**Background**

A start-up wants to put large first-person-view racing drones into its first pilots' hands this season. The product is an X-class octocopter, complete with frame, drives, electronics and camera. Pilots bring their own batteries. They crash often and mend the craft beside the track.

**Goals**

- Total peak thrust of at least eight times take-off weight, with a 450 g battery.
- 620 g without battery and wiring.
- Arm tips that rise less than 10 mm at full thrust, so that the flight control stays steady.
- A motor that can be changed at the track without opening the electronics.
- A camera that looks 40 to 60 degrees upward, for fast forward flight.

**Constraints**

- 60 craft a year, at a middle price for the class.
- Nominal 800 mm diagonal between the outermost motor axes.
- Must fit a travel case of 800 x 800 x 90 mm inside, with propellers on and battery off.
- Eight drives of the kind pilots carry as spares: 28 mm motors with four M3 threads on a 16 mm circle, 3.2 mm deep, and 5.1 inch propellers. Each lifts 14 N at its peak and draws 40 A.
- Six-cell battery, 22.2 V, up to 3,300 mAh, held by the pilots' usual 16 x 1.5 mm strap. Its connector pulls off with 60 N.
- Full throttle in bursts of up to 10 s.
- Standard racing boards with 4 mm holes on a 20 mm square, and a 14 mm wide camera with an M2 thread in each side.
- Dry weather, outdoors, on grass and gravel.

---

**What full throttle asks**

Eight rotors at 14 N give 112 N. Each arm that carries two of them sees 28 N upward. Eight motors at 40 A draw 320 A, which empties a 3,300 mAh pack in 3.3 x 3,600 / 320 = 37 s. The drives therefore work in bursts.

An ideal 129 mm rotor needs about 290 W for 14 N. At 55% efficiency and 30,000 rpm that is 0.17 N m, against the motor's 0.2 N m peak and 0.1 N m continuous.

**Eight rotors inside an 800 mm case**

1. *Four arms on the diagonals, two rotors on each.* The motors stand 223 and 400 mm from the centre. The craft is 695 mm wide over its turning propellers, and about 48 mm remains between the tips on an arm. Eight evenly spaced arms of 400 mm would measure at least 868 mm over the propellers and miss the case. Rotors above and below each arm would need the arm 40 mm off the ground instead of 10, which lifts the 74 mm craft to about 104 mm, over the case's 90.

2. *No legs.* Without a battery the craft stands on its bottom plate and the motor screw heads, which lie on one level. The pack hangs under the hub and takes the landings. Lithium cells pierced by gravel can burn, so a stiff tray, strapped under the pack and removed with it, must shield them, proved by drop tests.

**Arms that stay straight**

3. *Round tube, 12 mm outside and 10 inside.* At the hub's edge the moment is 14 x 339 + 14 x 162 = 7,000 N mm, or 80 MPa in the wall. The tube rises 6.2 mm at the outer motor and 6.8 at its end. A 10 x 8 mm tube would rise 12 mm there. A flat 12 x 5 mm bar would weigh 66 g instead of 38 and rise 28 mm.

4. *Aluminium 7075-T6 for arms, braces and hub plates.* Carbon tubes of these sizes would save about 80 g. But each arm has seven cross-drilled stations and two slots, and a laminate's strength there depends on its lay-up and would need proving first. With pilots waiting, the known metal wins and the mass goal suffers. At the inner motor's first hole the net section carries 49 MPa, and the hole's rim perhaps three times that.

5. *Four 6 x 5 mm braces join the inner motor mounts in a square.* With the arms they form triangles, so the neighbouring arms share a sideways blow at a tip. A brace buckles at about 260 N, above the roughly 200 N expected of its glued ends. The braces add little vertical stiffness.

**Holding a thin tube without crushing it**

6. *The hub is two 2.5 mm plates on twelve hexagonal aluminium posts, 15 mm long.* The M3 screws tighten plate to post, metal on metal: 0.6 N m gives 0.6 / (0.2 x 0.003) = 1,000 N. If the screws squeezed the plastic clamps instead, their preload would fade as the plastic crept.

7. *Two like PA12 clamp halves hold each arm root.* Their milled cradles pinch the tube by 0.08 mm in all. The post length and both clamp floors can move that between 0.025 and 0.135 mm, before the tube's own tolerance. A tube 0.03 mm undersize could sit loose, so the cradles must be milled to measured tubes. One post passes through the tube, so it can neither pull out nor twist. The outer saddle carries 372 N over 8 x 12 mm, or 3.9 MPa. The inner one carries 344 N on the 76 mm² left round its post, or 4.5 MPa.

8. *Motor seats are two PA12 halves round the tube.* Four M3 x 18 screws pass from below through both halves and a 1 mm phenolic plate, and enter the motor by 3 mm. Two of them also cross the tube and pin it. Like halves serve above and below. The screws squeeze PA12, which creeps, so a thread-locker and a retightening interval must be settled before release.

**Current, wires and the battery strap**

9. *Two four-channel, 45 A speed controllers, one between the plates and one on top.* The flight controller sits above them on grommets. Eight single controllers on the arms would lie where crashes land.

10. *Phase wires run inside the arms.* The 10 mm bore leaves 3.5 mm beside each cross screw, enough for a guarded 1.7 mm wire. They enter through slots at mid-height, where vertical bending stress is least. Each motor's leads are spliced outside the arm, so it comes off with the hub closed.

11. *Two rails lift the lower controller 2.5 mm.* The strap gets a way 16.6 mm wide and 2.2 mm high beneath the transistors.

12. *The battery plug sits in a PA12 holder between the plates.* Two 3 mm pegs take the 60 N into the bottom plate, with 4 MPa of shear in each. Two screws hold the plug's flange, with 30 N on each.

13. *A PA12 canopy carries camera, radio boards and antennas.* The camera looks up 50 degrees. Openings at front, sides and top let air past the boards. A loop in the loom lets the canopy lift 40 mm before unplugging.

**Making 60 a year**

- Hub and motor plates: routed from sheet; the hub plates are also anodised.
- Arms and braces: sawn from stock tube, drilled and anodised; the arms are also slotted.
- Clamps, rails, holder and canopy: printed in PA12, which needs no tooling. The arm clamps are printed with stock, then milled on cradle and back. The canopy's antenna sockets are reamed.
- Posts: sawn from hexagon bar, faced, tapped and anodised.
- Arm caps: turned from acetal.
- Antenna tubes: cut from polyethylene tube.
- Flight controller: a circuit board, made to order.
- Bought: motors, propellers, speed controllers, camera, radio boards, video antenna, plug, capacitors, grommets, fasteners and the current-limiting lead.

**Assembly**

1. Fit rails, plug holder, lower speed controller and plug to the bottom plate.
2. Add the lower arm clamps and side posts.
3. On a flat table, glue the braces into the lower inner motor clamps. Lay in the arms and screw up clamps and motors.
4. Draw in and splice the phase wires, then cap the arms.
5. Lower this frame onto the hub and drop the root posts through the arms. Solder the outer motors' wires.
6. Add the upper clamps, stand the rear canopy screws in the plug holder, and close the hub with the top plate.
7. Fit the upper speed controller and solder its wires; add the flight controller and harnesses.
8. Equip the canopy, plug in its loom and screw it on from below.
9. Check motor order, direction and failsafe. Fit the propellers last.

**Check against the brief**

- 800 mm diagonal: met, 2 x 400 mm nominal.
- Travel case: met, 695 x 695 x 74 mm.
- 620 g: missed. The estimate is about 695 g, still to be weighed. Arms and braces must become carbon tubes as stiff as the aluminium ones, once drilled samples have held in their clamps: 695 - 80 = 615 g. Tray, saddles and a heavier plug will take more than the 5 g left, so other parts must be lightened too.
- Thrust eight times weight: met on estimated mass. With 80 g of wire and the battery, 1.22 kg weighs 12 N, and 112 / 12 = 9.3. The limit of 14 N, or 1.43 kg, leaves 0.2 kg for tray, saddles and plug.
- Tip rise under 10 mm: to be tested. The tube alone gives 6.8 mm, and the nylon seats add to it.
- Motor change: met, with the propeller's nut, four screws and three splices.
- Camera angle: met, 50 degrees.
- Motors: open. Once a seat's 0.2 mm gap closes, its side screws fill all 3.2 mm of thread, and a screw may be 0.35 mm longer and stand out towards the windings, which in some spares may lie closer than the 1.1 mm drawn. A thicker motor plate must restore the margin.
- Propellers, boards, camera and strap: met, with 5.1 inches, 4 mm holes on a 20 mm square, 14 mm and M2 screws, and a 16.6 x 2.2 mm way.
- 60 N at the plug: met by calculation. The pegs press on 0.74 mm of straight hole with 30 / (3 x 0.74) = 14 MPa, against PA12's 21.
- 10 s bursts: missed, as the plug is rated at 300 A and sees 320 A. One rated for 320 A over 10 s must replace it, and may weigh more; its fit in the holder and to the pilots' packs must be checked, and the bursts are then still to be tested.
- Dry outdoor use: missed, as gravel can pierce the pack until a tray shields it. The tray's size and stiffness have to be worked out for the pilots' packs and proved by drop tests; the craft is then still to be tested on grass and gravel.
- 60 a year: met, with no moulds or dies.
- Middle price: not costed. Parts and labour must be priced against the class.

**Weak spots that stay open**

- The arm clamps have the thinnest margin. Stress at the saddles' corners may reach 25 MPa at full thrust, an estimate to be tested, and PA12 bears only about 21 for long. A broken clamp drops the craft, so the saddles must be lengthened until the worked stress stays well below that and the longer clamps have held repeated full thrust on test.
- Aluminium arms stay bent after a hard crash and have a finite fatigue life. That life has to be worked out at the drilled holes, and a replacement interval set from it.
- Changing an arm means opening the hub and freeing six phase wires. The start-up must be asked whether pilots can do that beside the track; if not, the wires need plugs.
- The motor supply has no fuse, since a blown one would drop the craft. So a current-limiting lead comes in the box with each craft, to go between pack and plug at the first plug-in after a mend.

The model that follows is still without the tray, the plug for 320 A, the longer saddles, the thicker motor plates, the current-limiting lead, the carbon tubes and the other lighter parts. Tray, plug, saddles, motor plates and lead must be in place before any pilot gets a craft. So must the carbon tubes and other lighter parts, unless the start-up accepts the extra mass for its first craft.

design.py (build123d, millimetres) builds the pieces and their assembly, and ends with product, the parts list, where each made piece names the folder of its shop programs. Its other words: bodies: what moves as one, the first standing still; joins: how the copies of a body hold; joints: a tree, each at 0 in the pose drawn; cables: drawn only; order: each copy with the way it comes from, and how far; show: about six seconds of the product at work; yearly: how many are made in a year; spec: the ratings, loads, sizes and flows of such a product; drives: what moves each axis; tools: tool points with their payload; balances: it walks, flies, swims or balances; tolerances: datums, sizes and fits that matter, by piece. Part 1 of 2:

FILE: design.py
"""The nose points to -y."""

import math

from build123d import *


# Layout. Along an arm, u runs outward from the hub's axis and v across. Left and right are as seen from in front.
ARM_ANGLES = {"rear right": 45, "rear left": 135, "front left": 225, "front right": 315}
MOTOR_U = {"inner": 223, "outer": 400}
AXIS_Z = 10
M2, M3, M3_CLEAR, M3_PRINTED, M3_CORE = 2, 3, 3.2, 3.4, 2.5
HUB_SCREW_L, SHORT_SCREW_L, LONG_SCREW_L, CAMERA_SCREW_L = 8, 10, 18, 6
LOWER_STACK_SCREW_L = 14  # reaches through its lock nut
LEAD_IN = 0.3
PUSH_FIT = 0.1  # interference at the turned or reamed rings that grip caps and antennas, twice their 0.05 tolerance
SLIDE_PLAY = 0.4  # of printed bores
SINK_D = 6.72  # countersink for ISO 10642 M3
PEG_D, PEG_HOLE_D, PEG_H = 2, 2.2, 1.5  # printed pegs that locate arms and braces by a cross hole

# Hub plates
PLATE_T = 2.5
PLATE_LOBE_R, PLATE_TIP_U = 4, 65.3
TIP_HOLLOW_R, SIDE_HOLLOW_R, EAR_HOLLOW_R, NOTCH_R = 20, 31, 21, 10.5
CANOPY_SCREW_X, CANOPY_SCREW_Y = 13.3, 24.5
STACK_PITCH, WIDE_STACK_PITCH, CENTRE_HOLE_D = 20, 30.5, 6
HUB_TOP = 2 * AXIS_Z

# Posts: two beside each arm, one through it
POST_AF, POST_FACE_D, POST_L = 4.7, 4.6, HUB_TOP - 2 * PLATE_T  # hexagonal, and from plate to plate, so that the hub's screws tighten on metal
SIDE_POST_U, SIDE_POST_V, ROOT_POST_U = 57, 8.6, 36.3

# Arms and braces
ARM_D, ARM_L, ARM_START_U = 12, 390, 31.5
ARM_WALL = 1
ROOT_HOLE_D = 5.6
SLOT_L, SLOT_W, SLOT_BACK = 12, 2.7, 38  # way in for the phase wires, on the neutral axis, inboard of each motor
SLEEVE_WALL, SLEEVE_IN, SLEEVE_OUT = 0.6, 2.9, 3.5  # guards the wires in the slot, which squeezes its wall by a sixth
GUARD_WALL, GUARD_L, GUARD_OUT = 0.2, 24, 1  # shrunk round three wires where they pass screws, the root post and the tube's end
BRACE_D, BRACE_L = 6, 298
BRACE_WALL, BRACE_END_PLAY, BRACE_HOLE_IN, BOND_LINE = 0.5, 0.5, 4, 0.1
CAP_D, CAP_L, CAP_EDGE_R = 14.4, 9.5, 0.8
CAP_FLOOR, CAP_BORE, CAP_RING_D, CAP_RING_L, CAP_RAMP_L = 1, ARM_D + 0.1, ARM_D - PUSH_FIT, 1.1, 0.5

# Arm clamps
ARM_CLAMP_H = AXIS_Z - PLATE_T
ROOT_BLOCK_L, ROOT_BLOCK_W, SPINE_W, SPINE_H = 8.4, 14.4, 8, 2.6
WAIST_U, WAIST_V, GUSSET_V, SADDLE_BLEND_R = 47, 6.5, 10.5, 2.5
ARM_CLAMP_GAP = 0.6  # keeps two halves, each printed to 0.25, apart until the plates seat on the posts
CRADLE_PINCH = 0.04  # each milled cradle stands so far into the tube, whose wall springs and keeps the grip
CLAMP_STOCK = 0.4  # printed onto back and cradle, and milled off
CRADLE_TOLERANCE, POST_TOLERANCE = 0.02, 0.015  # either way, on the floor between cradle and back, and on the post's length
POST_POCKET_AF, POCKET_SLIT_W, POCKET_SLIT_H = POST_AF + 0.3, 3.4, 3

# Motor clamps and plates
MOTOR_PCD = 16  # the "16 x 16" motor base: four M3 on a 16 mm circle
MOTOR_CLAMP_H, CLAMP_LOBE_R, CLAMP_HOLLOW_R = 7, 4, 5
MOTOR_CLAMP_GAP = 0.2  # closes under the side screws, which then bear on solid lobes; the other two draw the cradles onto the tube
CUP_L = 10  # bulbous sockets for the braces, which point at the side screws
CUP_ROWS = [(0, 3.8, 6.7), (3.5, 4.4, 6.1), (7, 4.5, 5.3), (CUP_L, 4, 4.1)]  # from the screw, half width, half height
HOLE_SLIT_W, HOLE_SLIT_H = 2.2, 2.5  # the side holes open to the cradle, which leaves no skin between them
MOTOR_PLATE_T, MOTOR_PLATE_LOBE_R, MOTOR_PLATE_HOLE_D = 1, 3.7, 9
PILOT_D, PILOT_BORE, PILOT_H = MOTOR_PLATE_HOLE_D - 0.3, 6.6, 1.8  # centres the motor plate and the bore of the motor's base
BRACE_OFFSET = (MOTOR_U["inner"] + MOTOR_PCD / 2) * math.sqrt(0.5)
CUP_FLOOR = (MOTOR_U["inner"] - MOTOR_PCD / 2) * math.sqrt(0.5) - BRACE_L / 2 - BRACE_END_PLAY

# 2207 motor, heights from the underside of its base
MOTOR_Z = AXIS_Z + MOTOR_CLAMP_H + MOTOR_PLATE_T
BASE_T, BASE_LOBE_R = 3.2, 2.9
BELL_D, BELL_FOOT, BELL_RIM, PROP_SEAT, MOTOR_H = 28, 4.8, 14.8, 18.5, 32
SPOKES, SPOKE_ANGLE, WINDOW_ANGLE, SCALLOP_DEPTH = 5, 300, 54, 0.5
STATOR_D, STATOR_H, STATOR_Z, STATOR_BORE, TEETH, TOOTH_W = 22, 7, 5.8, 10.6, 12, 1.7
COIL_OVERHANG = 1.5
MAGNETS, MAGNET_T, AIR_GAP = 14, 1.7, 0.2
BEARING_BORE, BEARING_D, BEARING_W, RACE_D, BEARING_Z = 4, 9, 4, 5.6, (1.6, 10)  # 684
SHAFT_D, SHAFT_PRESS, PROP_SEAT_D = 5, 0.03, 11  # M5 propeller shaft, pressed into the bell
SHAFT_FLANGE_D, SHAFT_FLANGE_Z = 9, PROP_SEAT - 1  # the nut squeezes the propeller against this flange

# 5.1 inch three-blade propeller
PROP_HUB_D, PROP_HUB_H, PROP_HUB_EDGE_R, BLADES = 14, 7, 1, 3
BLADE_ROWS = [  # radius, leading edge, trailing edge, thickness, pitch angle
    (5, 3.2, -3.4, 1.8, 37), (8, 5, -5, 1.6, 37), (12, 7, -6, 1.4, 37), (19, 8.3, -6.6, 1.2, 37), (25, 8.7, -6, 1.1, 37),
    (31, 8.7, -4.1, 1, 36), (38, 8.2, -1.9, 0.9, 35), (46, 7.3, -0.6, 0.8, 34), (55, 6.1, -0.1, 0.7, 33), (62, 5, 0, 0.6, 32)]
BLADE_TIP = (64.7, 0.8, 0, 0.3, 32)
NUT_AF, NUT_H, NUT_FLANGE_D = 8, 6.2, 11.4

# Canopy: a dome that leans forward, heights from the top plate
DOME_X, DOME_Y, DOME_H, DOME_LEAN = 30, 33.6, 37, 0.24
CANOPY_WALL = 1.8
FIN_ROWS = [  # leading edge (y, z), trailing edge (y, z), thickness
    ((-19, 33), (21, 21), 27), ((-15.5, 36), (18.6, 25.5), 23), ((-12.3, 37.7), (17, 28.6), 17.5), ((-9.8, 39.2), (16.4, 31), 12),
    ((-6.5, 41.6), (16.3, 33.8), 8.2), ((-2.5, 44.8), (17.2, 37.2), 6.5), ((3, 48.8), (19.6, 41.2), 5.4), ((10, 52.1), (22.8, 45.4), 4.5),
    ((17, 53.5), (25.8, 48.7), 3.6), ((23.5, 53.5), (27.8, 51), 2.8), ((26.8, 53), (28, 52.2), 1.2)]
SIDE_WINDOW_Y, SIDE_WINDOW_Z, SIDE_WINDOW_L, SIDE_WINDOW_H, SIDE_WINDOW_R = -0.8, 12.7, 24.5, 13.4, 6
ARCH_L, ARCH_H = 35, 4
MOUTH_Z, MOUTH_W, MOUTH_H = 8.4, 18.4, 7
VENT_X, VENT_Y, VENT_W, VENT_L = 13, -1, 1.6, 4
LENS_BOSS_D, LENS_BOSS_END, EYE_D, EYE_FLOOR_X = 15, 10.2, 6, 10.5
EYE_BLEND_R, MOUTH_BLEND_R, WINDOW_BLEND_R = 1.2, 1, 0.6
CANOPY_BOSS_D, CANOPY_BOSS_H, CANOPY_PILOT_H = 8, 10, 8.2
BOSS_FLOOR, BOSS_WALL, COAX_HOLE_D, LENS_PLAY, M2_CLEAR = 1.2, 1.5, 4, 0.6, 2.4
GRIP_RINGS, GRIP_LAND, GRIP_RAMP = (2.2, 4.6), 0.6, 0.6  # in each antenna socket, from its floor

# Camera and radio
CAMERA_Y, CAMERA_Z, CAMERA_TILT = -21, 24.6, 50
LENS_D, LENS_END, GLASS_D = 12, 9.4, 8.5
CAMERA_W, CAMERA_BACK, CAMERA_FRONT, CAMERA_TAP_L = 14, -8, 2.5, 3.5  # nano size, an M2 brass insert in each side
RADIO_AT, RADIO_TILT, RADIO_T = (16, -1, 24.3), 45, 1  # receiver and video transmitter, on the canopy's flanks
RECEIVER_SIZE, TRANSMITTER_SIZE = (11, 14), (12, 15)
AERIAL_AT, AERIAL_TILT = (0, 16.9, 19.4), 45
AERIAL_L, AERIAL_D, AERIAL_HEAD_L, AERIAL_NECK_D, AERIAL_NECK_L = 27.5, 13.2, 12, 8, 10.5
WHIP_AT, WHIP_SWEEP, WHIP_RISE = (10.8, 15.2, 19.1), 38, 27
WHIP_D, WHIP_BORE, WHIP_L, WHIP_GRIP, WHIP_BOSS_D = 3, 2, 42.5, 6.5, 5.2

# Boards, on grommets at the 20 mm pattern
BOARD_T, BOARD_HOLE_D = 1.6, 4
GROMMET_D, GROMMET_FOOT, GROMMET_HEAD = 6, 0.7, 2.2  # the flight controller's stand on their heads
GROMMET_H = GROMMET_FOOT + BOARD_T + GROMMET_HEAD
RAISING_FOOT = 1.7  # of the upper speed controller's grommets, which are as high: it holds the live transistors clear above the steel nuts
THIN_NUT_H, NUT_M3_H, LOCK_NUT_H = 1.5, 2.4, 4  # the upper screws stand 1 mm out of their lock nuts, 0.7 over the tallest thin nut (1.8)
STRAP_WAY, RAIL_H, RAIL_BAR_H, RAIL_PAD = 16.6, 2.5, 1.4, 5.4  # two rails lift the lower board over the way for a 16 x 1.5 battery strap
ESC_W, ESC_L, TAB_X, TAB_W, TAB_L = 31, 33, 6.4, 9, 5
PAD_X, PAD_PITCH, PAD_T = 14.3, 3.2, 0.2
CONTROLLER_W, CONTROLLER_CORNER_R, CONTROLLER_SOCKET_INSET = 27, 3, 0.7
SOCKET_W, SOCKET_DEPTH, SOCKET_H, PLUG_IN, PLUG_OUT, PLUG_GRIP = 10, 4.25, 2.9, 3, 2, 0.07  # JST SH, eight ways
LOWER_ESC_SEAT, UPPER_ESC_SEAT = PLATE_T + RAIL_H, HUB_TOP + THIN_NUT_H  # thin nuts make the upper screws fast to the top plate, as studs
CONTROLLER_SEAT = UPPER_ESC_SEAT + GROMMET_H
CAN_D, CAN_L, CAN_LEAD_D, CAN_LEAD_PITCH = 8, 16, 0.6, 5
CAN_Y, CAN_RISE = 15, 5.35  # the lower capacitor lies over its board, 0.65 from the chips and from the top plate
HUNG_CAN_Y, HUNG_CAN_DROP = 26.2, 1.3  # the upper one hangs behind its tabs, through the top plate's rear notch

# Battery plug, two 8 mm bullets in a flanged shell, and its holder between the plates' rear ears
INLET_Y, INLET_W, INLET_H, INLET_L, INLET_PITCH = 35, 29, 13, 20, 14.5
BULLET_D, BULLET_CUP_L, BOOT_D = 8, 5, 9.6
FLANGE_AT, FLANGE_T, FLANGE_H, FLANGE_SCREW_X = 6, 2.5, 7.4, 17.8
HOLDER_FLOOR, HOLDER_PEG_D, HOLDER_PEG_H, HOLDER_PILOT_L = 2.2, 3, 2, 8.7
WELL_D, WELL_WALL = 6.1, 0.9  # the rear canopy screws stand captive in two wells, closed all round so that they cannot topple
INLET_Z = PLATE_T + INLET_H / 2

# Wire, insulated with PTFE
PHASE_D, PHASE_PITCH, PHASE_Z, PHASE_LANE, RISER_X = 1.7, 1.75, MOTOR_Z + 3.4, 3.45, 24.8  # 18 AWG
SUPPLY_D, HARNESS_D, CORE_D, COAX_D = 3.6, 2, 0.7, 1.1  # 10 AWG; eight twisted cores; 30 AWG; 1.13 coax
LOOP_Z = 36.5  # the canopy's cores lie in a loop over the flight controller, which lets it lift 40 mm

UP, DOWN = (0, 0, 1), (0, 0, -1)
BOTTOM = (Align.CENTER, Align.CENTER, Align.MIN)
TOP = (Align.CENTER, Align.CENTER, Align.MAX)


def on_arm(angle, u, v=0):
    """x and y of a place on the arm at that angle."""
    c, s = math.cos(math.radians(angle)), math.sin(math.radians(angle))
    return u * c - v * s, u * s + v * c


def corners(x, y):
    return [(x, y), (-x, y), (-x, -y), (x, -y)]


SIDE_POSTS = [on_arm(a, SIDE_POST_U, v) for a in ARM_ANGLES.values() for v in (-SIDE_POST_V, SIDE_POST_V)]
ROOT_POSTS = [on_arm(a, ROOT_POST_U) for a in ARM_ANGLES.values()]
STACK_HOLES = corners(STACK_PITCH / 2, STACK_PITCH / 2)
WIDE_STACK_HOLES = corners(WIDE_STACK_PITCH / 2, WIDE_STACK_PITCH / 2)
CANOPY_HOLES = corners(CANOPY_SCREW_X, CANOPY_SCREW_Y)
MOTOR_HOLES = [on_arm(a, MOTOR_PCD / 2) for a in (0, 90, 180, 270)]
TOP_SINKS = SIDE_POSTS + ROOT_POSTS + WIDE_STACK_HOLES
BOTTOM_SINKS = TOP_SINKS + STACK_HOLES
PLATE_HOLES = BOTTOM_SINKS + CANOPY_HOLES
ARM_SCREW_U = [u + side * MOTOR_PCD / 2 for u in MOTOR_U.values() for side in (-1, 1)]
ARM_SLOT_U = [u - SLOT_BACK for u in MOTOR_U.values()]


def lobed(lobes, lobe_r):
    """An outline that runs anticlockwise round lobes (x, y, r), each blended into the next by a hollow of radius r."""
    hollows = []
    for (x0, y0, r), (x1, y1, _) in zip(lobes, lobes[1:] + lobes[:1]):
        a, b = Vector(x0, y0), Vector(x1, y1)
        out = (b - a).normalized().cross(Vector(0, 0, 1))
        centre = (a + b) / 2 + out * math.sqrt((r + lobe_r) ** 2 - ((b - a).length / 2) ** 2)
        hollows.append([a + (centre - a).normalized() * lobe_r, centre - out * r, b + (centre - b).normalized() * lobe_r])
    with BuildSketch(mode=Mode.PRIVATE) as outline:
        with BuildLine():
            for (x, y, _), before, after in zip(lobes, hollows[-1:] + hollows, hollows):
                crown = (after[0] - before[2]).normalized().cross(Vector(0, 0, 1))
                ThreePointArc(before[2], Vector(x, y) + crown * lobe_r, after[0])
                ThreePointArc(*after)
        make_face()
    return outline.sketch


def plate_outline():
    lobes = []
    for quarter, angle in enumerate(ARM_ANGLES.values()):
        lobes += [(*on_arm(angle, SIDE_POST_U, -SIDE_POST_V), TIP_HOLLOW_R), (*on_arm(angle, PLATE_TIP_U), TIP_HOLLOW_R),
                  (*on_arm(angle, SIDE_POST_U, SIDE_POST_V), SIDE_HOLLOW_R if quarter % 2 else EAR_HOLLOW_R)]
        if quarter % 2 == 0:  # ears for the canopy's screws, aft and forward
            lobes += [(*CANOPY_HOLES[quarter], NOTCH_R), (*CANOPY_HOLES[quarter + 1], EAR_HOLLOW_R)]
    return lobed(lobes, PLATE_LOBE_R)


def motor_outline(lobe_r):
    return lobed([(x, y, CLAMP_HOLLOW_R) for x, y in MOTOR_HOLES], lobe_r)


def sector(inner, outer, angle):
    """A piece of a ring, centred on +x."""
    with BuildSketch(mode=Mode.PRIVATE) as piece:
        Circle(outer)
        Circle(inner, mode=Mode.SUBTRACT)
        Polygon((0, 0), on_arm(-angle / 2, 2 * outer), on_arm(angle / 2, 2 * outer), align=None, mode=Mode.INTERSECT)
    return piece.sketch


# ---------------------------------------------------------------- frame

def hub_plate(sinks, sink_face):
    with BuildPart() as plate:
        extrude(plate_outline(), PLATE_T, dir=(0, 0, 1))
        with Locations(*PLATE_HOLES):
            Hole(M3_CLEAR / 2)
        Hole(CENTRE_HOLE_D / 2)
        with Locations(*[Location((x, y, sink_face), (0 if sink_face else 180, 0, 0)) for x, y in sinks]):
            CounterSinkHole(M3_CLEAR / 2, SINK_D / 2, counter_sink_angle=90)
    return plate.part


def make_top_plate():
    return hub_plate(TOP_SINKS, PLATE_T)


def make_bottom_plate():
    """The holes in its ears let a key through to the canopy's screws."""
    return hub_plate(BOTTOM_SINKS, 0)


def make_arm_tube():
    """Along x, from the hub's axis. The root post and two screws of each motor pass through it, and a peg of each motor clamp enters it."""
    with BuildPart() as tube:
        with BuildSketch(Plane.YZ.offset(ARM_START_U)):
            Circle(ARM_D / 2)
            Circle(ARM_D / 2 - ARM_WALL, mode=Mode.SUBTRACT)
        extrude(amount=ARM_L)
        chamfer(tube.faces().sort_by(Axis.X)[0].inner_wires()[0].edges(), LEAD_IN)  # where the wires leave
        for d, stations in ((ROOT_HOLE_D, [ROOT_POST_U]), (M3_CLEAR, ARM_SCREW_U), (PEG_HOLE_D, MOTOR_U.values())):
            with Locations(*[Plane((u, 0, side * ARM_D / 2), z_dir=(0, 0, side)) for u in stations for side in (1, -1)]):
                CounterSinkHole(d / 2, d / 2 + LEAD_IN, depth=ARM_D / 2, counter_sink_angle=90)
        with BuildSketch(Plane.XZ):
            with Locations(*[(u, 0) for u in ARM_SLOT_U]):
                SlotOverall(SLOT_L, SLOT_W)
        extrude(amount=ARM_D, mode=Mode.SUBTRACT)
    return tube.part


def plain_tube(d, bore, length):
    with BuildPart() as tube:
        Cylinder(d / 2, length, align=BOTTOM)
        Hole(bore / 2)
    return tube.part


def make_brace_tube():
    """A cross hole at each end takes the pegs of its socket."""
    with BuildPart() as brace:
        add(plain_tube(BRACE_D, BRACE_D - 2 * BRACE_WALL, BRACE_L))
        with Locations((0, 0, BRACE_HOLE_IN), (0, 0, BRACE_L - BRACE_HOLE_IN)):
            Cylinder(PEG_HOLE_D / 2, 2 * BRACE_D, rotation=(90, 0, 0), mode=Mode.SUBTRACT)
    return brace.part


def make_antenna_tube():
    return plain_tube(WHIP_D, WHIP_BORE, WHIP_L)


def make_arm_cap():
    """Its floor lies on z = 0, against the tube's end."""
    with BuildPart() as cap:
        with Locations((0, 0, CAP_FLOOR)):
            Cylinder(CAP_D / 2, CAP_L, align=TOP)
        fillet(cap.edges().sort_by(Axis.Z)[-1], CAP_EDGE_R)
        with BuildSketch(Plane.XZ):  # the bore, with a ring at each end that grips the tube
            mouth, ring = CAP_FLOOR - CAP_L, CAP_RING_D / 2
            Polygon((0, mouth), (ring + LEAD_IN, mouth), (ring, mouth + LEAD_IN), (ring, mouth + CAP_RING_L),
                    (CAP_BORE / 2, mouth + CAP_RING_L + CAP_RAMP_L), (CAP_BORE / 2, -CAP_RING_L - CAP_RAMP_L),
                    (ring, -CAP_RING_L), (ring, 0), (0, 0), align=None)
        revolve(axis=Axis.Z, mode=Mode.SUBTRACT)
    return cap.part


def flat_sleeve(wall, start, length):
    """Along z, lying flat round three phase wires."""
    with BuildPart() as sleeve:
        with BuildSketch(Plane.XY.offset(start)):
            SlotCenterToCenter(2 * PHASE_PITCH, PHASE_D + 2 * wall)
            SlotCenterToCenter(2 * PHASE_PITCH, PHASE_D, mode=Mode.SUBTRACT)
        extrude(amount=length)
    return sleeve.part


def make_wire_sleeve():
    return flat_sleeve(SLEEVE_WALL, -SLEEVE_IN, SLEEVE_IN + SLEEVE_OUT)


def make_wire_guard():
    return flat_sleeve(GUARD_WALL, 0, GUARD_L)


def make_post():
    """Its corners point along x, and are chamfered down to the flats."""
    with BuildPart() as post:
        with BuildSketch():
            RegularPolygon(POST_AF / 2, 6, major_radius=False)
        extrude(amount=POST_L)
        with BuildSketch(Plane.XZ):
            face, run = POST_FACE_D / 2, 1
            Polygon((0, 0), (face, 0), (face + run, run), (face + run, POST_L - run), (face, POST_L), (0, POST_L), align=None)
        revolve(axis=Axis.Z, mode=Mode.INTERSECT)
        Hole(M3 / 2)
    return post.part


def make_arm_clamp(stock=0):
    """The lower half, about the tube's axis; turned over, it is the upper half. With stock on back and cradle, it is the print."""
    posts = [(SIDE_POST_U, -SIDE_POST_V), (SIDE_POST_U, SIDE_POST_V), (ROOT_POST_U, 0)]
    back, joint = Plane.XY.offset(-ARM_CLAMP_H - stock), Plane.XY.offset(-ARM_CLAMP_GAP / 2)
    window = (ROOT_POST_U + ROOT_BLOCK_L / 2, SIDE_POST_U - PLATE_LOBE_R)
    with BuildPart() as clamp:
        with BuildSketch(back):  # two saddles, and the web between them
            with Locations((SIDE_POST_U, 0)):
                SlotCenterToCenter(2 * SIDE_POST_V, 2 * PLATE_LOBE_R, rotation=90)
            with Locations((ROOT_POST_U, 0)):
                RectangleRounded(ROOT_BLOCK_L, ROOT_BLOCK_W, 1)
            edge = [(ROOT_POST_U, WAIST_V), (WAIST_U, WAIST_V), (SIDE_POST_U, GUSSET_V)]
            Polygon(*[(u, -v) for u, v in edge], *edge[::-1], align=None)
        extrude(amount=ARM_CLAMP_H + stock - ARM_CLAMP_GAP / 2)
        with BuildSketch(Plane.XZ):  # the web is blended into both saddles
            with Locations((sum(window) / 2, 0)):
                RectangleRounded(window[1] - window[0], 2 * (ARM_CLAMP_H - SPINE_H), SADDLE_BLEND_R)
        extrude(amount=2 * GUSSET_V, both=True, mode=Mode.SUBTRACT)
        with BuildSketch(back):  # spine under the tube, out to the plate's tip
            with Locations(((SIDE_POST_U + PLATE_TIP_U) / 2, 0)):
                SlotCenterToCenter(PLATE_TIP_U - SIDE_POST_U, SPINE_W)
            Polygon((SIDE_POST_U, -GUSSET_V), (PLATE_TIP_U + 1, 0), (SIDE_POST_U, GUSSET_V), align=None)
        extrude(amount=SPINE_H + stock)
        with Locations((SIDE_POST_U, 0, CRADLE_PINCH)):
            Cylinder(ARM_D / 2 - stock, 2 * SIDE_POST_U, rotation=(0, 90, 0), mode=Mode.SUBTRACT)
        for place in posts:  # sleeves that keep the posts from turning, with a lead-in at both ends
            with BuildSketch(back):
                with Locations(place):
                    RegularPolygon(POST_POCKET_AF / 2, 6, major_radius=False)
            extrude(amount=ARM_CLAMP_H + stock, mode=Mode.SUBTRACT)
            for mouth, more in ((joint, 0), (Plane(back.origin, z_dir=DOWN), stock)):
                with Locations(place), Locations(mouth):
                    Cone(POST_POCKET_AF / 2 - 0.1, POST_POCKET_AF / 2 + 2 * LEAD_IN + more, 2 * LEAD_IN + 0.1 + more, align=TOP, mode=Mode.SUBTRACT)
        with Locations((SIDE_POST_U, 0)):  # the side sleeves open to the cradle, which leaves no skin between them
            Box(POCKET_SLIT_W, 2 * SIDE_POST_V, 2 * POCKET_SLIT_H, mode=Mode.SUBTRACT)
    return clamp.part


def peg(d, height):
    """Along z, chamfered at its tip; its foot runs half a millimetre into what carries it."""
    with BuildPart(mode=Mode.PRIVATE) as pin:
        with Locations((0, 0, height)):
            Cylinder(d / 2, height + 0.5, align=TOP)
        chamfer(pin.edges().sort_by(Axis.Z)[-1], LEAD_IN)
    return pin.part


def motor_clamp(sockets):
    """The lower half, about the tube's axis and the motor's; turned over, it is the upper half."""
    brace_ways = [Plane((0, side * MOTOR_PCD / 2, 0), x_dir=(side, 1, 0), z_dir=(-1, side, 0)) for side in sockets]
    cup_r = BRACE_D / 2 + BOND_LINE
    with BuildPart() as cup:
        for along, half_width, half_height in CUP_ROWS:
            with BuildSketch(Plane.XY.offset(along)):
                Ellipse(half_width, half_height)
        loft()
    with BuildPart() as clamp:
        extrude(motor_outline(CLAMP_LOBE_R), MOTOR_CLAMP_H, dir=(0, 0, -1))
        for way in brace_ways:
            add(way.location * cup.part)
            with Locations(way.offset(CUP_FLOOR)):
                Cylinder(cup_r, CUP_L, align=BOTTOM, mode=Mode.SUBTRACT)
            add(Pos(way.offset(CUP_FLOOR + BRACE_END_PLAY + BRACE_HOLE_IN).origin - Vector(0, 0, cup_r)) * peg(PEG_D, PEG_H))
        split(bisect_by=Plane.XY.offset(-MOTOR_CLAMP_GAP / 2), keep=Keep.BOTTOM)
        Cylinder(ARM_D / 2, 4 * MOTOR_PCD, rotation=(0, 90, 0), mode=Mode.SUBTRACT)
        with Locations(Plane((0, 0, -MOTOR_CLAMP_H), z_dir=DOWN)):
            add(peg(PILOT_D, PILOT_H))
            Cylinder(PILOT_BORE / 2, PILOT_H, align=BOTTOM, mode=Mode.SUBTRACT)
        with Locations(*MOTOR_HOLES):
            Hole(M3_PRINTED / 2)
        Box(HOLE_SLIT_W, MOTOR_PCD, 2 * HOLE_SLIT_H, mode=Mode.SUBTRACT)
        add(Pos(0, 0, -ARM_D / 2) * peg(PEG_D, PEG_H))
    return clamp.part


def make_outer_motor_clamp():
    return motor_clamp(sockets=())


def make_inner_motor_clamp():
    return motor_clamp(sockets=(-1, 1))


def make_motor_plate():
    with BuildPart() as plate:
        extrude(motor_outline(MOTOR_PLATE_LOBE_R), MOTOR_PLATE_T, dir=(0, 0, 1))
        with Locations(*MOTOR_HOLES):
            Hole(M3_CLEAR / 2)
        Hole(MOTOR_PLATE_HOLE_D / 2)
    return plate.part


def make_strap_rail():
    """The rear rail, on z = 0. Its face stands just before the screws' threads, and keeps the strap off them."""
    screws, depth = [(x, y) for x, y in STACK_HOLES if y > 0], (STACK_PITCH + GROMMET_D - STRAP_WAY) / 2
    with BuildPart() as rail:
        with BuildSketch():
            with Locations((0, (STRAP_WAY + depth) / 2)):
                RectangleRounded(STACK_PITCH + RAIL_PAD, depth, 0.5)
        extrude(amount=RAIL_H)
        with Locations((0, STACK_PITCH / 2, RAIL_BAR_H)):  # clears the transistors
            Box(STACK_PITCH - RAIL_PAD, STACK_PITCH, RAIL_H, align=BOTTOM, mode=Mode.SUBTRACT)
        with Locations(*screws):
            Hole(M3_PRINTED / 2)
            Box(HOLE_SLIT_W, depth, RAIL_H, align=(Align.CENTER, Align.MAX, Align.MIN), mode=Mode.SUBTRACT)
    return rail.part


def make_plug_holder():
    """On z = 0. The plates' rear ears grip its two cheeks, and its pegs in the bottom plate's wide stack holes take the plug's pull."""
    wells, pegs = CANOPY_HOLES[:2], WIDE_STACK_HOLES[:2]
    well_r, face, axis = WELL_D / 2 + WELL_WALL, INLET_Y + FLANGE_AT, INLET_Z - PLATE_T
    boot_x, shell_x, outer_x = (INLET_PITCH + BOOT_D) / 2 + SLIDE_PLAY, INLET_W / 2 + SLIDE_PLAY / 2, FLANGE_SCREW_X + FLANGE_H / 2
    ear_x, ear_y = CANOPY_SCREW_X, CANOPY_SCREW_Y
    cheek = [(ear_x - 3, ear_y + 2), (ear_x + 2.5, ear_y + 2), (outer_x, ear_y + 8), (outer_x, face), (shell_x, face),
             (shell_x, INLET_Y - SLIDE_PLAY), (boot_x, INLET_Y - SLIDE_PLAY), (boot_x, ear_y + 5)]
    with BuildPart() as holder:
        with BuildSketch():  # cheeks, each round a well
            Polygon(*cheek, align=None)
            with Locations(wells[0]):
                Circle(well_r)
            mirror(about=Plane.YZ)
        extrude(amount=POST_L)
        with BuildSketch(Plane.YZ):  # behind the ears they fall to the flange
            Polygon((ear_y + 5, POST_L), (face, axis + FLANGE_H / 2), (face, POST_L), align=None)
        extrude(amount=outer_x, both=True, mode=Mode.SUBTRACT)
        with BuildSketch():  # floor, under the board's tabs
            with Locations((0, pegs[0][1] - 1.5)):
                Rectangle(2 * ear_x, ear_y + 5 - pegs[0][1] + 1.5, align=(Align.CENTER, Align.MIN))
            for x, y in pegs:
                with Locations((x, (y + ear_y - 2) / 2)):
                    SlotCenterToCenter(ear_y - 2 - y, HOLDER_PEG_D + 2, rotation=90)
        extrude(amount=HOLDER_FLOOR)
        with Locations((0, HUNG_CAN_Y)):  # bed for the upper capacitor
            Cylinder(CAN_D / 2 - 1, HUNG_CAN_TOP - CAN_L - PLATE_T - 0.8, align=BOTTOM)
        with Locations(*[(x, y, POST_L) for x, y in wells]):
            CounterBoreHole(M3_PRINTED / 2, WELL_D / 2, POST_L - HOLDER_FLOOR, depth=POST_L)
        with Locations(*[Plane((side * FLANGE_SCREW_X, face, axis), z_dir=(0, 1, 0)) for side in (1, -1)]):  # the screws form their own threads
            CounterSinkHole(M3_CORE / 2, M3_CORE / 2 + LEAD_IN, depth=HOLDER_PILOT_L, counter_sink_angle=90)
        with Locations(*[Plane((x, y, 0), z_dir=DOWN) for x, y in pegs]):
            add(peg(HOLDER_PEG_D, HOLDER_PEG_H))
    return holder.part


# ---------------------------------------------------------------- canopy

def heading(sweep, rise):
    return Vector(*on_arm(sweep, math.cos(math.radians(rise))), math.sin(math.radians(rise)))


CAMERA_PLANE = Plane((0, CAMERA_Y, CAMERA_Z), x_dir=(1, 0, 0), z_dir=heading(-90, CAMERA_TILT))
AERIAL_PLANE = Plane(AERIAL_AT, x_dir=(1, 0, 0), z_dir=heading(90, AERIAL_TILT))
WHIP_PLANES = [Plane((side * WHIP_AT[0], *WHIP_AT[1:]), z_dir=heading(90 - side * (90 - WHIP_SWEEP), WHIP_RISE)) for side in (1, -1)]
RADIO_PLANES = [Plane((side * RADIO_AT[0], *RADIO_AT[1:]), x_dir=(0, 1, 0), z_dir=-heading(90 - side * 90, RADIO_TILT)) for side in (1, -1)]


def dome(wall):
    """The canopy's dome, less a wall all round. It starts below the rim, and the fin covers its crown."""
    with BuildPart(mode=Mode.PRIVATE) as body:
        for latitude in range(-6, 85, 10):
            z, size = (DOME_H - wall) * math.sin(math.radians(latitude)), math.cos(math.radians(latitude))
            with BuildSketch(Plane((0, -DOME_LEAN * z, z))):
                Ellipse((DOME_Y - wall) * size, (DOME_X - wall) * size, rotation=90)
        loft()
    return body.part


def fin():
    with BuildPart(mode=Mode.PRIVATE) as body:
        for leading, trailing, thickness in FIN_ROWS:
            front, back = Vector(0, *leading), Vector(0, *trailing)
            with BuildSketch(Plane((front + back) / 2, x_dir=back - front, z_dir=Vector(1, 0, 0).cross(back - front))):
                Ellipse((back - front).length / 2, thickness / 2)
        loft()
    return body.part


def canopy_room():
    """The hollow under the dome, less the bosses and pads that stand into it"""
    with BuildPart(mode=Mode.PRIVATE) as room:
        add(dome(CANOPY_WALL))
        with Locations(*CANOPY_HOLES):
            Cylinder(CANOPY_BOSS_D / 2, 2 * CANOPY_BOSS_H, mode=Mode.SUBTRACT)
        for side in (1, -1):  # cheeks that hold the camera, chamfered so that it can spring them apart
            cheek, radius = Plane((side * CAMERA_W / 2, CAMERA_Y, CAMERA_Z), z_dir=(side, 0, 0)), EYE_D / 2 + BOSS_WALL
            with Locations(cheek):
                Cone(radius - 3 * LEAD_IN, radius, LEAD_IN, align=BOTTOM, mode=Mode.SUBTRACT)
            with Locations(cheek.offset(LEAD_IN)):
                Cylinder(radius, DOME_X, align=BOTTOM, mode=Mode.SUBTRACT)
        with Locations(*RADIO_PLANES):
            Box(TRANSMITTER_SIZE[1] - 2, TRANSMITTER_SIZE[0] - 3, 6, align=TOP, mode=Mode.SUBTRACT)
        with Locations(AERIAL_PLANE.offset(-BOSS_FLOOR)):
            Cylinder(AERIAL_NECK_D / 2 + BOSS_WALL, AERIAL_NECK_L, align=BOTTOM, mode=Mode.SUBTRACT)
    return room.part


def antenna_socket(d, depth, coax_d):
    """What is cut away for an antenna: a sliding bore, narrowed by two ramped rings, and a hole through its floor"""
    wide, tight, land = (d + SLIDE_PLAY) / 2, (d - PUSH_FIT) / 2, GRIP_LAND / 2
    ring = [(wide, -land - GRIP_RAMP), (tight, -land), (tight, land), (wide, land + GRIP_RAMP)]
    with BuildPart(mode=Mode.PRIVATE) as bore:
        with BuildSketch(Plane.XZ):
            Polygon((0, -2), (coax_d / 2, -2), (coax_d / 2, 0), (wide, 0), *[(r, at + z) for at in GRIP_RINGS for r, z in ring],
                    (wide, depth), (0, depth), align=None)
        revolve(axis=Axis.Z)
    return bore.part


def make_canopy():
    with BuildPart() as canopy:
        add(dome(0))
        add(fin())
        with BuildSketch(Plane(CAMERA_PLANE.origin, x_dir=CAMERA_PLANE.y_dir, z_dir=(1, 0, 0))):  # flared rim round the lens
            with BuildLine():
                rim = LENS_BOSS_D / 2
                Polyline((rim + 2.8, LENS_BOSS_END - 5), (0, LENS_BOSS_END - 5), (0, LENS_BOSS_END), (rim - 0.6, LENS_BOSS_END))
                RadiusArc((rim - 0.6, LENS_BOSS_END), (rim + 0.2, LENS_BOSS_END - 0.7), 0.8)
                RadiusArc((rim + 0.2, LENS_BOSS_END - 0.7), (rim + 2.8, LENS_BOSS_END - 5), -6)
            make_face()
        revolve(axis=Axis(CAMERA_PLANE.origin, CAMERA_PLANE.z_dir))
        add(canopy_room(), mode=Mode.SUBTRACT)
        split(bisect_by=Plane.XY)
        for way in WHIP_PLANES:  # sockets for the antenna tubes, with a way through for the coax
            with Locations(way.offset(-BOSS_FLOOR)):
                Cone(WHIP_BOSS_D / 2 + BOSS_WALL, WHIP_BOSS_D / 2, WHIP_GRIP + BOSS_FLOOR, align=BOTTOM)
            add(way.location * antenna_socket(WHIP_D, WHIP_GRIP, WHIP_BORE), mode=Mode.SUBTRACT)
        add(AERIAL_PLANE.location * antenna_socket(AERIAL_NECK_D, AERIAL_NECK_L, COAX_HOLE_D), mode=Mode.SUBTRACT)
        with Locations(CAMERA_PLANE):
            Cylinder((LENS_D + LENS_PLAY) / 2, 2 * LENS_BOSS_END, align=BOTTOM, mode=Mode.SUBTRACT)
        for side in (1, -1):  # eyes for the camera's screws
            with Locations(Plane((side * DOME_X, CAMERA_Y, CAMERA_Z), z_dir=(side, 0, 0))):
                CounterBoreHole(M2_CLEAR / 2, EYE_D / 2, DOME_X - EYE_FLOOR_X, depth=DOME_X)
        with BuildSketch(Plane.YZ):
            with Locations((SIDE_WINDOW_Y, SIDE_WINDOW_Z)):
                RectangleRounded(SIDE_WINDOW_L, SIDE_WINDOW_H, SIDE_WINDOW_R)
            RectangleRounded(ARCH_L, 2 * ARCH_H, ARCH_H - 0.2)
        extrude(amount=2 * DOME_X, both=True, mode=Mode.SUBTRACT)
        with BuildSketch(Plane.XZ.offset(CANOPY_SCREW_Y + CANOPY_BOSS_D / 2 - 2)):
            with Locations((0, MOUTH_Z)):
                SlotOverall(MOUTH_W, MOUTH_H)
        extrude(amount=DOME_Y, mode=Mode.SUBTRACT)
        with BuildSketch(Plane.XY.offset(RADIO_AT[2] + 3)):
            with Locations((VENT_X, VENT_Y), (-VENT_X, VENT_Y)):
                SlotOverall(VENT_L, VENT_W, rotation=90)
        extrude(amount=DOME_H, mode=Mode.SUBTRACT)
        blends = [((0, -DOME_Y, MOUTH_Z), MOUTH_BLEND_R)]
        for side in (1, -1):
            blends += [((side * DOME_X / 2, CAMERA_Y, CAMERA_Z), EYE_BLEND_R), ((side * DOME_X, SIDE_WINDOW_Y, SIDE_WINDOW_Z), WINDOW_BLEND_R)]
        for near, radius in blends:  # mouth, eyes and windows are rounded into the skin
            openings = canopy.faces().sort_by(SortBy.AREA)[-1].inner_wires()
            fillet(min(openings, key=lambda rim: (rim.bounding_box().center() - near).length).edges(), radius)
        with Locations(*[Plane((x, y, 0), z_dir=DOWN) for x, y in CANOPY_HOLES]):  # the screws form their own threads
            CounterSinkHole(M3_CORE / 2, M3_CORE / 2 + LEAD_IN, depth=CANOPY_PILOT_H, counter_sink_angle=90)
    return canopy.part


# ---------------------------------------------------------------- motor and propeller

RING_BORE_R = STATOR_D / 2 + AIR_GAP + MAGNET_T
BEARING_TOP = BEARING_Z[1] + BEARING_W


def make_motor_base():
    with BuildPart() as base:
        extrude(motor_outline(BASE_LOBE_R), BASE_T, dir=(0, 0, 1))
        Cylinder(STATOR_BORE / 2 + 0.6, STATOR_Z, align=BOTTOM)
        Cylinder(STATOR_BORE / 2, BEARING_TOP, align=BOTTOM)
        Hole(BEARING_D / 2 - 0.7)
        Cylinder(BEARING_D / 2, BEARING_Z[0] + BEARING_W, align=BOTTOM, mode=Mode.SUBTRACT)
        with Locations((0, 0, BEARING_Z[1])):
            Cylinder(BEARING_D / 2, BEARING_W, align=BOTTOM, mode=Mode.SUBTRACT)
        with Locations(*MOTOR_HOLES):
            Hole(M3 / 2)
    return base.part


def make_motor_stator():
    shoe = sector(STATOR_D / 2 - 0.8, STATOR_D / 2, 24)
    with BuildPart() as stator:
        with BuildSketch(Plane.XY.offset(STATOR_Z)):
            Circle(STATOR_BORE / 2 + 1.2)
            with PolarLocations(0, TEETH):
                Rectangle(STATOR_D / 2 - 0.4, TOOTH_W, align=(Align.MIN, Align.CENTER))
                add(shoe)
            Circle(STATOR_BORE / 2, mode=Mode.SUBTRACT)
        extrude(amount=STATOR_H)
    return stator.part


def make_motor_winding():
    middle = STATOR_Z + STATOR_H / 2
    with BuildPart() as coil:
        for radius, width in ((STATOR_BORE / 2 + 1.4, 3.3), (STATOR_D / 2 - 1.1, 5)):
            with BuildSketch(Plane((radius, 0, middle), x_dir=(0, 1, 0), z_dir=(1, 0, 0))):
                RectangleRounded(width, STATOR_H + 2 * COIL_OVERHANG, 1.4)
        loft()
        with Locations((0, 0, middle)):
            Box(STATOR_D, TOOTH_W, STATOR_H, mode=Mode.SUBTRACT)
    with BuildPart() as winding:
        with BuildSketch(Plane.XY.offset(STATOR_Z - COIL_OVERHANG + 0.3)):  # crossovers from coil to coil
            Circle(STATOR_BORE / 2 + 2.2)
            Circle(STATOR_BORE / 2 + 0.8, mode=Mode.SUBTRACT)
        extrude(amount=0.8)
        with PolarLocations(0, TEETH):
            add(coil.part)
    return winding.part


def make_bearing_outer_ring():
    # Balls, cage and shields are drawn as one with this ring
    return plain_tube(BEARING_D, RACE_D + 0.1, BEARING_W)


def make_bearing_inner_ring():
    return plain_tube(RACE_D, BEARING_BORE, BEARING_W)


def make_motor_magnet_ring():
    magnet = sector(RING_BORE_R - MAGNET_T, RING_BORE_R + 0.1, 20)
    with BuildPart() as ring:
        with BuildSketch(Plane.XY.offset(BELL_FOOT)):
            Circle(BELL_D / 2)
            Circle(RING_BORE_R, mode=Mode.SUBTRACT)
        extrude(amount=STATOR_Z + STATOR_H - BELL_FOOT)
        with BuildSketch(Plane.XY.offset(STATOR_Z)):
            with PolarLocations(0, MAGNETS):
                add(magnet)
        extrude(amount=STATOR_H)
    return ring.part

def make_motor_bell():
    foot, seat_r, bore_r = STATOR_Z + STATOR_H, PROP_SEAT_D / 2, (BEARING_BORE - SHAFT_PRESS) / 2
    with BuildSketch() as window:
        add(sector(seat_r + 0.4, RING_BORE_R + 0.3, WINDOW_ANGLE))
        fillet(window.vertices(), 0.9)
    scallop = sector(RING_BORE_R - 1, BELL_D / 2 + 1, WINDOW_ANGLE - 1)
    with BuildPart() as bell:
        with BuildSketch(Plane.XZ):
            Polygon((bore_r, BEARING_TOP), (RACE_D / 2, BEARING_TOP), (RACE_D / 2 + 1, PROP_SEAT - 2.2), (seat_r + 1, PROP_SEAT - 2.2),
                    (RING_BORE_R - 0.4, BELL_RIM - 0.6), (RING_BORE_R - 0.4, foot), (BELL_D / 2, foot), (BELL_D / 2, BELL_RIM),
                    (BELL_D / 2 - 1.5, BELL_RIM + 1.1), (seat_r, PROP_SEAT - 0.5), (seat_r, PROP_SEAT), (bore_r, PROP_SEAT), align=None)
        revolve(axis=Axis.Z)
        with Locations((0, 0, SHAFT_FLANGE_Z)):
            Cylinder(SHAFT_FLANGE_D / 2, PROP_SEAT, align=BOTTOM, mode=Mode.SUBTRACT)
        with BuildSketch(Plane.XY.offset(BELL_RIM - 0.9)):
            with PolarLocations(0, SPOKES, start_angle=180 / SPOKES):
                add(window.sketch)
        extrude(amount=PROP_SEAT, mode=Mode.SUBTRACT)
        with BuildSketch(Plane.XY.offset(BELL_RIM - SCALLOP_DEPTH)):  # the rim is scalloped between the spokes
            with PolarLocations(0, SPOKES, start_angle=180 / SPOKES):
                add(scallop)
        extrude(amount=PROP_SEAT, mode=Mode.SUBTRACT)
    return bell.part


def make_motor_shaft():
    """With the screw head at its foot that keeps the bell on."""
    with BuildPart() as shaft:
        with BuildSketch(Plane.XZ):
            Polygon((0, 0.3), (RACE_D / 2, 0.3), (RACE_D / 2, BEARING_Z[0]), (BEARING_BORE / 2, BEARING_Z[0]), (BEARING_BORE / 2, SHAFT_FLANGE_Z),
                    (SHAFT_FLANGE_D / 2, SHAFT_FLANGE_Z), (SHAFT_FLANGE_D / 2, PROP_SEAT),
                    (SHAFT_D / 2, PROP_SEAT), (SHAFT_D / 2, MOTOR_H - 0.4), (SHAFT_D / 2 - 0.4, MOTOR_H), (0, MOTOR_H), align=None)
        revolve(axis=Axis.Z)
        with Locations((0, 0, MOTOR_H)):
            Hole(1, depth=6)
    return shaft.part


def blade_section(radius, leading, trailing, thickness, pitch):
    """A cambered aerofoil across a blade that lies along +x."""
    chord = leading - trailing
    with BuildSketch(Plane((radius, 0, PROP_HUB_H / 2), x_dir=heading(90, pitch), z_dir=(1, 0, 0)), mode=Mode.PRIVATE) as section:
        with BuildLine():
            for side in (0.7, -0.3):  # back and face
                Bezier((leading, 0), (leading, 1.6 * side * thickness), (leading - 0.45 * chord, 1.05 * side * thickness), (trailing, 0))
        make_face()
    return section.sketch


def make_propeller_ccw():
    sections = [blade_section(*row) for row in BLADE_ROWS]
    with BuildPart() as blade:
        loft(sections)
        loft([sections[-1], blade_section(*BLADE_TIP)])
    with BuildPart() as propeller:
        Cylinder(PROP_HUB_D / 2, PROP_HUB_H, align=BOTTOM)
        fillet(propeller.edges().filter_by(GeomType.CIRCLE), PROP_HUB_EDGE_R)
        with PolarLocations(0, BLADES):
            add(blade.part)
        Hole(SHAFT_D / 2 + 0.025)
    return propeller.part


def make_propeller_cw():
    with BuildPart() as propeller:
        add(mirror(make_propeller_ccw(), Plane.XZ, mode=Mode.PRIVATE))
    return propeller.part


# ---------------------------------------------------------------- electronics

PHASE_PADS_Y = [(k + 0.5) * PAD_PITCH for k in range(3)]
TAB_Y = (ESC_L + TAB_L) / 2


def make_speed_controller():
    """Four channels: 24 transistors below, four processors and gate drivers above, phase pads at the sides, battery tabs aft."""
    with BuildPart() as board:
        with BuildSketch():
            RectangleRounded(ESC_W, ESC_L, 2)
            with Locations((TAB_X, ESC_L / 2), (-TAB_X, ESC_L / 2)):
                RectangleRounded(TAB_W, 2 * TAB_L, 1)
            with Locations(*STACK_HOLES):
                Circle(BOARD_HOLE_D / 2, mode=Mode.SUBTRACT)
        extrude(amount=BOARD_T)
        with GridLocations(3.5, 4, 4, 6):
            Box(3.2, 3.2, 1, align=TOP)
        with Locations((0, 0, BOARD_T)):
            with Locations(*corners(3.2, 4)):
                Box(4, 4, 0.9, align=BOTTOM)
            with Locations(*corners(8.6, 3)):
                Box(3, 3, 0.9, align=BOTTOM)
            with Locations(*[at for y in PHASE_PADS_Y for at in corners(PAD_X, y)]):
                Box(2, 2.4, PAD_T, align=BOTTOM)
            with Locations((TAB_X, TAB_Y), (-TAB_X, TAB_Y)):
                Box(TAB_W - 0.4, TAB_L - 1, PAD_T, align=BOTTOM)
    return board.part


def make_flight_controller():
    with BuildPart() as board:
        with BuildSketch():
            RectangleRounded(CONTROLLER_W, CONTROLLER_W, CONTROLLER_CORNER_R)
            with Locations(*STACK_HOLES):
                Circle(BOARD_HOLE_D / 2, mode=Mode.SUBTRACT)
        extrude(amount=BOARD_T)
    return board.part


def plug_outline(tight=0):
    """The plug's section: it sits midway up its socket, with two ribs that key it."""
    with BuildSketch(mode=Mode.PRIVATE) as section:
        with Locations((0, SOCKET_H / 2)):
            Rectangle(SOCKET_W - 1.8 + tight, 1.9 + tight)
        with Locations((0, SOCKET_H / 2 + 0.45)):
            Rectangle(SOCKET_W - 1, 0.6)
    return Plane.XZ * section.sketch


def make_signal_socket():
    """Its mouth lies on y = 0 and opens to -y."""
    with BuildPart() as socket:
        Box(SOCKET_W, SOCKET_DEPTH, SOCKET_H, align=(Align.CENTER, Align.MIN, Align.MIN))
        extrude(plug_outline(), PLUG_IN, dir=(0, 1, 0), mode=Mode.SUBTRACT)
    return socket.part


def make_signal_plug():
    with BuildPart() as plug:
        extrude(plug_outline(PLUG_GRIP), PLUG_IN, dir=(0, 1, 0))
        with Locations((0, 0, SOCKET_H / 2)):
            Box(SOCKET_W - 1, PLUG_OUT, 2.5, align=(Align.CENTER, Align.MAX, Align.CENTER))
    return plug.part


def damping_grommet(foot):
    with BuildPart() as grommet:
        Cylinder(GROMMET_D / 2, foot, align=BOTTOM)
        Cylinder(BOARD_HOLE_D / 2, GROMMET_H, align=BOTTOM)
        with Locations((0, 0, GROMMET_H)):
            Cylinder(GROMMET_D / 2, GROMMET_H - BOARD_T - foot, align=TOP)
        Hole(M3 / 2)
    return grommet.part


def make_grommet():
    return damping_grommet(GROMMET_FOOT)


def make_raising_grommet():
    return damping_grommet(RAISING_FOOT)


def capacitor(*bends):
    """Along z, below z = 0. Its leads are bent through the points (y, z), and end flat on the battery tabs."""
    with BuildPart() as can:
        Cylinder(CAN_D / 2, CAN_L, align=TOP)
        fillet(can.edges().filter_by(GeomType.CIRCLE), 0.6)
        for x in (-CAN_LEAD_PITCH / 2, CAN_LEAD_PITCH / 2):
            with BuildLine() as lead:
                FilletPolyline((x, 0, 0), *[(x, y, z) for y, z in bends], radius=0.9)
            with BuildSketch(Plane((x, 0, 0))):
                Circle(CAN_LEAD_D / 2)
            sweep(path=lead.line)
    return can.part


def make_capacitor():
    pad, tab = CAN_LEAD_D / 2 - CAN_RISE, TAB_Y - CAN_Y
    return capacitor((0, tab - 2), (pad, tab - 2), (pad, tab + 1.8))


def make_upper_capacitor():
    return capacitor((0, HUNG_CAN_DROP), (TAB_Y - 1 - HUNG_CAN_Y, HUNG_CAN_DROP))


def make_battery_plug():
    """The shell, along +z and keyed by two chamfers. A boot covers each solder cup, but for the notch where its upper wire leaves."""
    with BuildPart() as shell:
        with BuildSketch() as section:
            Rectangle(INLET_W, INLET_H)
            chamfer(section.vertices().group_by(Axis.Y)[0], 4)
        extrude(amount=INLET_L)
        with BuildSketch(Plane.XY.offset(FLANGE_AT)):
            SlotCenterToCenter(2 * FLANGE_SCREW_X, FLANGE_H)
            with GridLocations(2 * FLANGE_SCREW_X, 0, 2, 1):
                Circle(M3_CLEAR / 2, mode=Mode.SUBTRACT)
        extrude(amount=FLANGE_T)
        with BuildSketch(Plane.XY.offset(INLET_L)):
            offset(section.sketch_local, -0.9, kind=Kind.INTERSECTION)
        extrude(amount=FLANGE_AT + FLANGE_T - INLET_L, mode=Mode.SUBTRACT)
        with BuildSketch():
            with GridLocations(INLET_PITCH, 0, 2, 1):
                Circle(BOOT_D / 2)
                Rectangle(SUPPLY_D + SLIDE_PLAY, BOOT_D, align=(Align.CENTER, Align.MAX), mode=Mode.SUBTRACT)
        extrude(amount=-BULLET_CUP_L)
        with GridLocations(INLET_PITCH, 0, 2, 1):
            Hole(BULLET_D / 2)
    return shell.part


def make_battery_pin():
    with BuildPart() as pin:
        with Locations((0, 0, -BULLET_CUP_L)):
            Cylinder(BULLET_D / 2, BULLET_CUP_L + INLET_L - 1, align=BOTTOM)
        fillet(pin.edges().sort_by(Axis.Z)[-1], 1)
        with Locations((0, 0, INLET_L - 1)):  # hollow, so that it springs
            Hole(BULLET_D / 2 - 1.2, depth=INLET_L - FLANGE_AT)
    return pin.part


def make_camera_body():
    with BuildPart() as body:
        with BuildSketch(Plane.XY.offset(CAMERA_BACK)):
            RectangleRounded(CAMERA_W, CAMERA_W, 1.5)
        extrude(amount=CAMERA_FRONT - CAMERA_BACK)
        with Locations((0, 3.5, CAMERA_BACK)):  # socket for its lead
            Box(7, 3.2, 2.5, align=TOP)
        with Locations(*[Plane((side * CAMERA_W / 2, 0, 0), z_dir=(side, 0, 0)) for side in (1, -1)]):
            Cylinder(M2 / 2, CAMERA_TAP_L, align=TOP, mode=Mode.SUBTRACT)
    return body.part


def make_camera_lens():
    with BuildPart() as lens:
        with Locations((0, 0, CAMERA_FRONT)):
            Cylinder(LENS_D / 2, LENS_END - CAMERA_FRONT, align=BOTTOM)
        chamfer(lens.edges().sort_by(Axis.Z)[-1], 0.5)
        with Locations((0, 0, LENS_END)):
            Cylinder(GLASS_D / 2, 1, align=TOP, mode=Mode.SUBTRACT)
    return lens.part


def make_camera_glass():
    with BuildPart() as glass:
        with BuildSketch(Plane.XZ):
            with BuildLine():
                Polyline((0, LENS_END + 0.6), (0, LENS_END - 1), (GLASS_D / 2, LENS_END - 1), (GLASS_D / 2, LENS_END - 0.5))
                TangentArc((0, LENS_END + 0.6), (GLASS_D / 2, LENS_END - 0.5), tangent=(1, 0))
            make_face()
        revolve(axis=Axis.Z)
    return glass.part


def radio_board(width, length):
    with BuildPart() as board:
        with BuildSketch():
            RectangleRounded(length, width, 0.8)
        extrude(amount=RADIO_T)
        with Locations((-2, 0, RADIO_T)):  # shielded radio chip
            Box(7, 7, 1.4, align=BOTTOM)
        with Locations((length / 2 - 2, 0, RADIO_T)):  # U.FL socket
            Cylinder(1, 1.3, align=BOTTOM)
    return board.part


def make_receiver():
    return radio_board(*RECEIVER_SIZE)


def make_video_transmitter():
    return radio_board(*TRANSMITTER_SIZE)


def make_video_antenna():
    with BuildPart() as aerial:
        with BuildSketch(Plane.XZ) as profile:
            Polygon((0, 0), (AERIAL_NECK_D / 2, 0), (AERIAL_NECK_D / 2, AERIAL_NECK_L), (AERIAL_D / 2, AERIAL_L - AERIAL_HEAD_L),
                    (AERIAL_D / 2, AERIAL_L), (0, AERIAL_L), align=None)
            fillet(profile.vertices().group_by(Axis.Y)[-1].sort_by(Axis.X)[-1], 2)
        revolve(axis=Axis.Z)
    return aerial.part


# ---------------------------------------------------------------- fasteners

def socket_screw(d, length, head, key):
    """head: its profile (r, z) from the shank upward."""
    top = head[-1][1]
    with BuildPart() as screw:
        with BuildSketch(Plane.XZ):
            Polygon((0, -length), (0.38 * d, -length), (d / 2, 0.12 * d - length), *head, (0, top), align=None)
        revolve(axis=Axis.Z)
        with BuildSketch(Plane.XY.offset(top)):
            RegularPolygon(key / 2, 6, major_radius=False)
        extrude(amount=-0.4 * d, mode=Mode.SUBTRACT)
    return screw.part


def countersunk_screw(length):
    return socket_screw(M3, length, [(M3 / 2, (M3 - SINK_D) / 2), (SINK_D / 2, 0)], key=2)


def button_screw(length):
    return socket_screw(M3, length, [(M3 / 2, 0), (2.85, 0), (2.85, 0.25), (2.6, 0.66), (2, 1.25), (1.25, 1.65)], key=2)


def cap_screw(d, length, head_d, key):
    return socket_screw(d, length, [(d / 2, 0), (head_d / 2, 0), (head_d / 2, 0.9 * d), (head_d / 2 - 0.08 * d, d)], key)


def m3_nut(height):
    with BuildPart() as nut:
        with BuildSketch():
            RegularPolygon(5.5 / 2, 6, major_radius=False)
            Circle(M3 / 2, mode=Mode.SUBTRACT)
        extrude(amount=height)
    return nut.part


def make_hub_screw():
    return countersunk_screw(HUB_SCREW_L)


def make_lower_stack_screw():
    return countersunk_screw(LOWER_STACK_SCREW_L)


def make_upper_stack_screw():
    return button_screw(LONG_SCREW_L)


def make_canopy_screw():
    return button_screw(SHORT_SCREW_L)


def make_plug_screw():
    return button_screw(SHORT_SCREW_L)


def make_motor_screw():
    return cap_screw(M3, LONG_SCREW_L, head_d=5.5, key=2.5)


def make_camera_screw():
    return cap_screw(M2, CAMERA_SCREW_L, head_d=3.8, key=1.5)


def make_thin_nut():
    return m3_nut(THIN_NUT_H)


def make_stack_nut():
    """A lock nut, since the grommets under it leave a plain one no preload."""
    with BuildPart() as nut:
        add(m3_nut(NUT_M3_H))
        with Locations((0, 0, NUT_M3_H)):
            Cone(2.6, 2.2, LOCK_NUT_H - NUT_M3_H, align=BOTTOM)
        Hole(M3 / 2)
    return nut.part


def make_propeller_nut():
    with BuildPart() as nut:
        with BuildSketch():
            RegularPolygon(NUT_AF / 2, 6, major_radius=False)
        extrude(amount=NUT_H - 1.4)
        with BuildSketch(Plane.XZ):  # flange below, collar round the nylon ring above
            Polygon((0, 0), (NUT_FLANGE_D / 2, 0), (NUT_FLANGE_D / 2, 0.7), (NUT_AF / 2 - 0.2, 1.5), (NUT_AF / 2 - 0.2, NUT_H - 0.5),
                    (NUT_AF / 2 - 0.7, NUT_H), (0, NUT_H), align=None)
        revolve(axis=Axis.Z)
        Hole(SHAFT_D / 2)
    return nut.part


# ---------------------------------------------------------------- places

OVER = Rot(180, 0, 0)
ARMS = [Rot(0, 0, angle) * Pos(0, 0, AXIS_Z) for angle in ARM_ANGLES.values()]
ROTORS = [(f"{arm} {ring}", angle, u) for arm, angle in ARM_ANGLES.items() for ring, u in MOTOR_U.items()]
MOTORS = [Rot(0, 0, angle) * Pos(u, 0, MOTOR_Z) for _, angle, u in ROTORS]
ON_CANOPY = Pos(0, 0, HUB_TOP)
ESC_Z = [LOWER_ESC_SEAT + GROMMET_FOOT, UPPER_ESC_SEAT + RAISING_FOOT]
CONTROLLER_Z = CONTROLLER_SEAT + GROMMET_HEAD
GROMMET_SEATS = [(LOWER_ESC_SEAT, Rot()), (CONTROLLER_SEAT + GROMMET_H, OVER)]
PAD_Z = [z + BOARD_T + PAD_T for z in ESC_Z]
HUNG_CAN_TOP = PAD_Z[1] + CAN_LEAD_D / 2 - HUNG_CAN_DROP
CONTROLLER_SOCKET_ANGLES = (0, 90, 180)  # lower speed controller, upper speed controller, radio boards
ESC_SOCKETS = [Pos(0, -ESC_L / 2, z + BOARD_T) for z in ESC_Z]
CONTROLLER_SOCKETS = [Rot(0, 0, angle) * Pos(0, CONTROLLER_SOCKET_INSET - CONTROLLER_W / 2, CONTROLLER_Z + BOARD_T) for angle in CONTROLLER_SOCKET_ANGLES]
BATTERY_PLUG = Pos(0, INLET_Y, INLET_Z) * Rot(-90, 0, 0)
POSTS = [Rot(0, 0, angle) * Pos(u, v, PLATE_T) for row in ([(SIDE_POST_U, -SIDE_POST_V), (SIDE_POST_U, SIDE_POST_V)], [(ROOT_POST_U, 0)])
         for angle in ARM_ANGLES.values() for u, v in row]
GUARDS = [("outer", MOTOR_U["inner"] - GUARD_L / 2), ("outer", ARM_START_U - GUARD_OUT), ("inner", ARM_START_U - GUARD_OUT)]  # whose wires, and from where
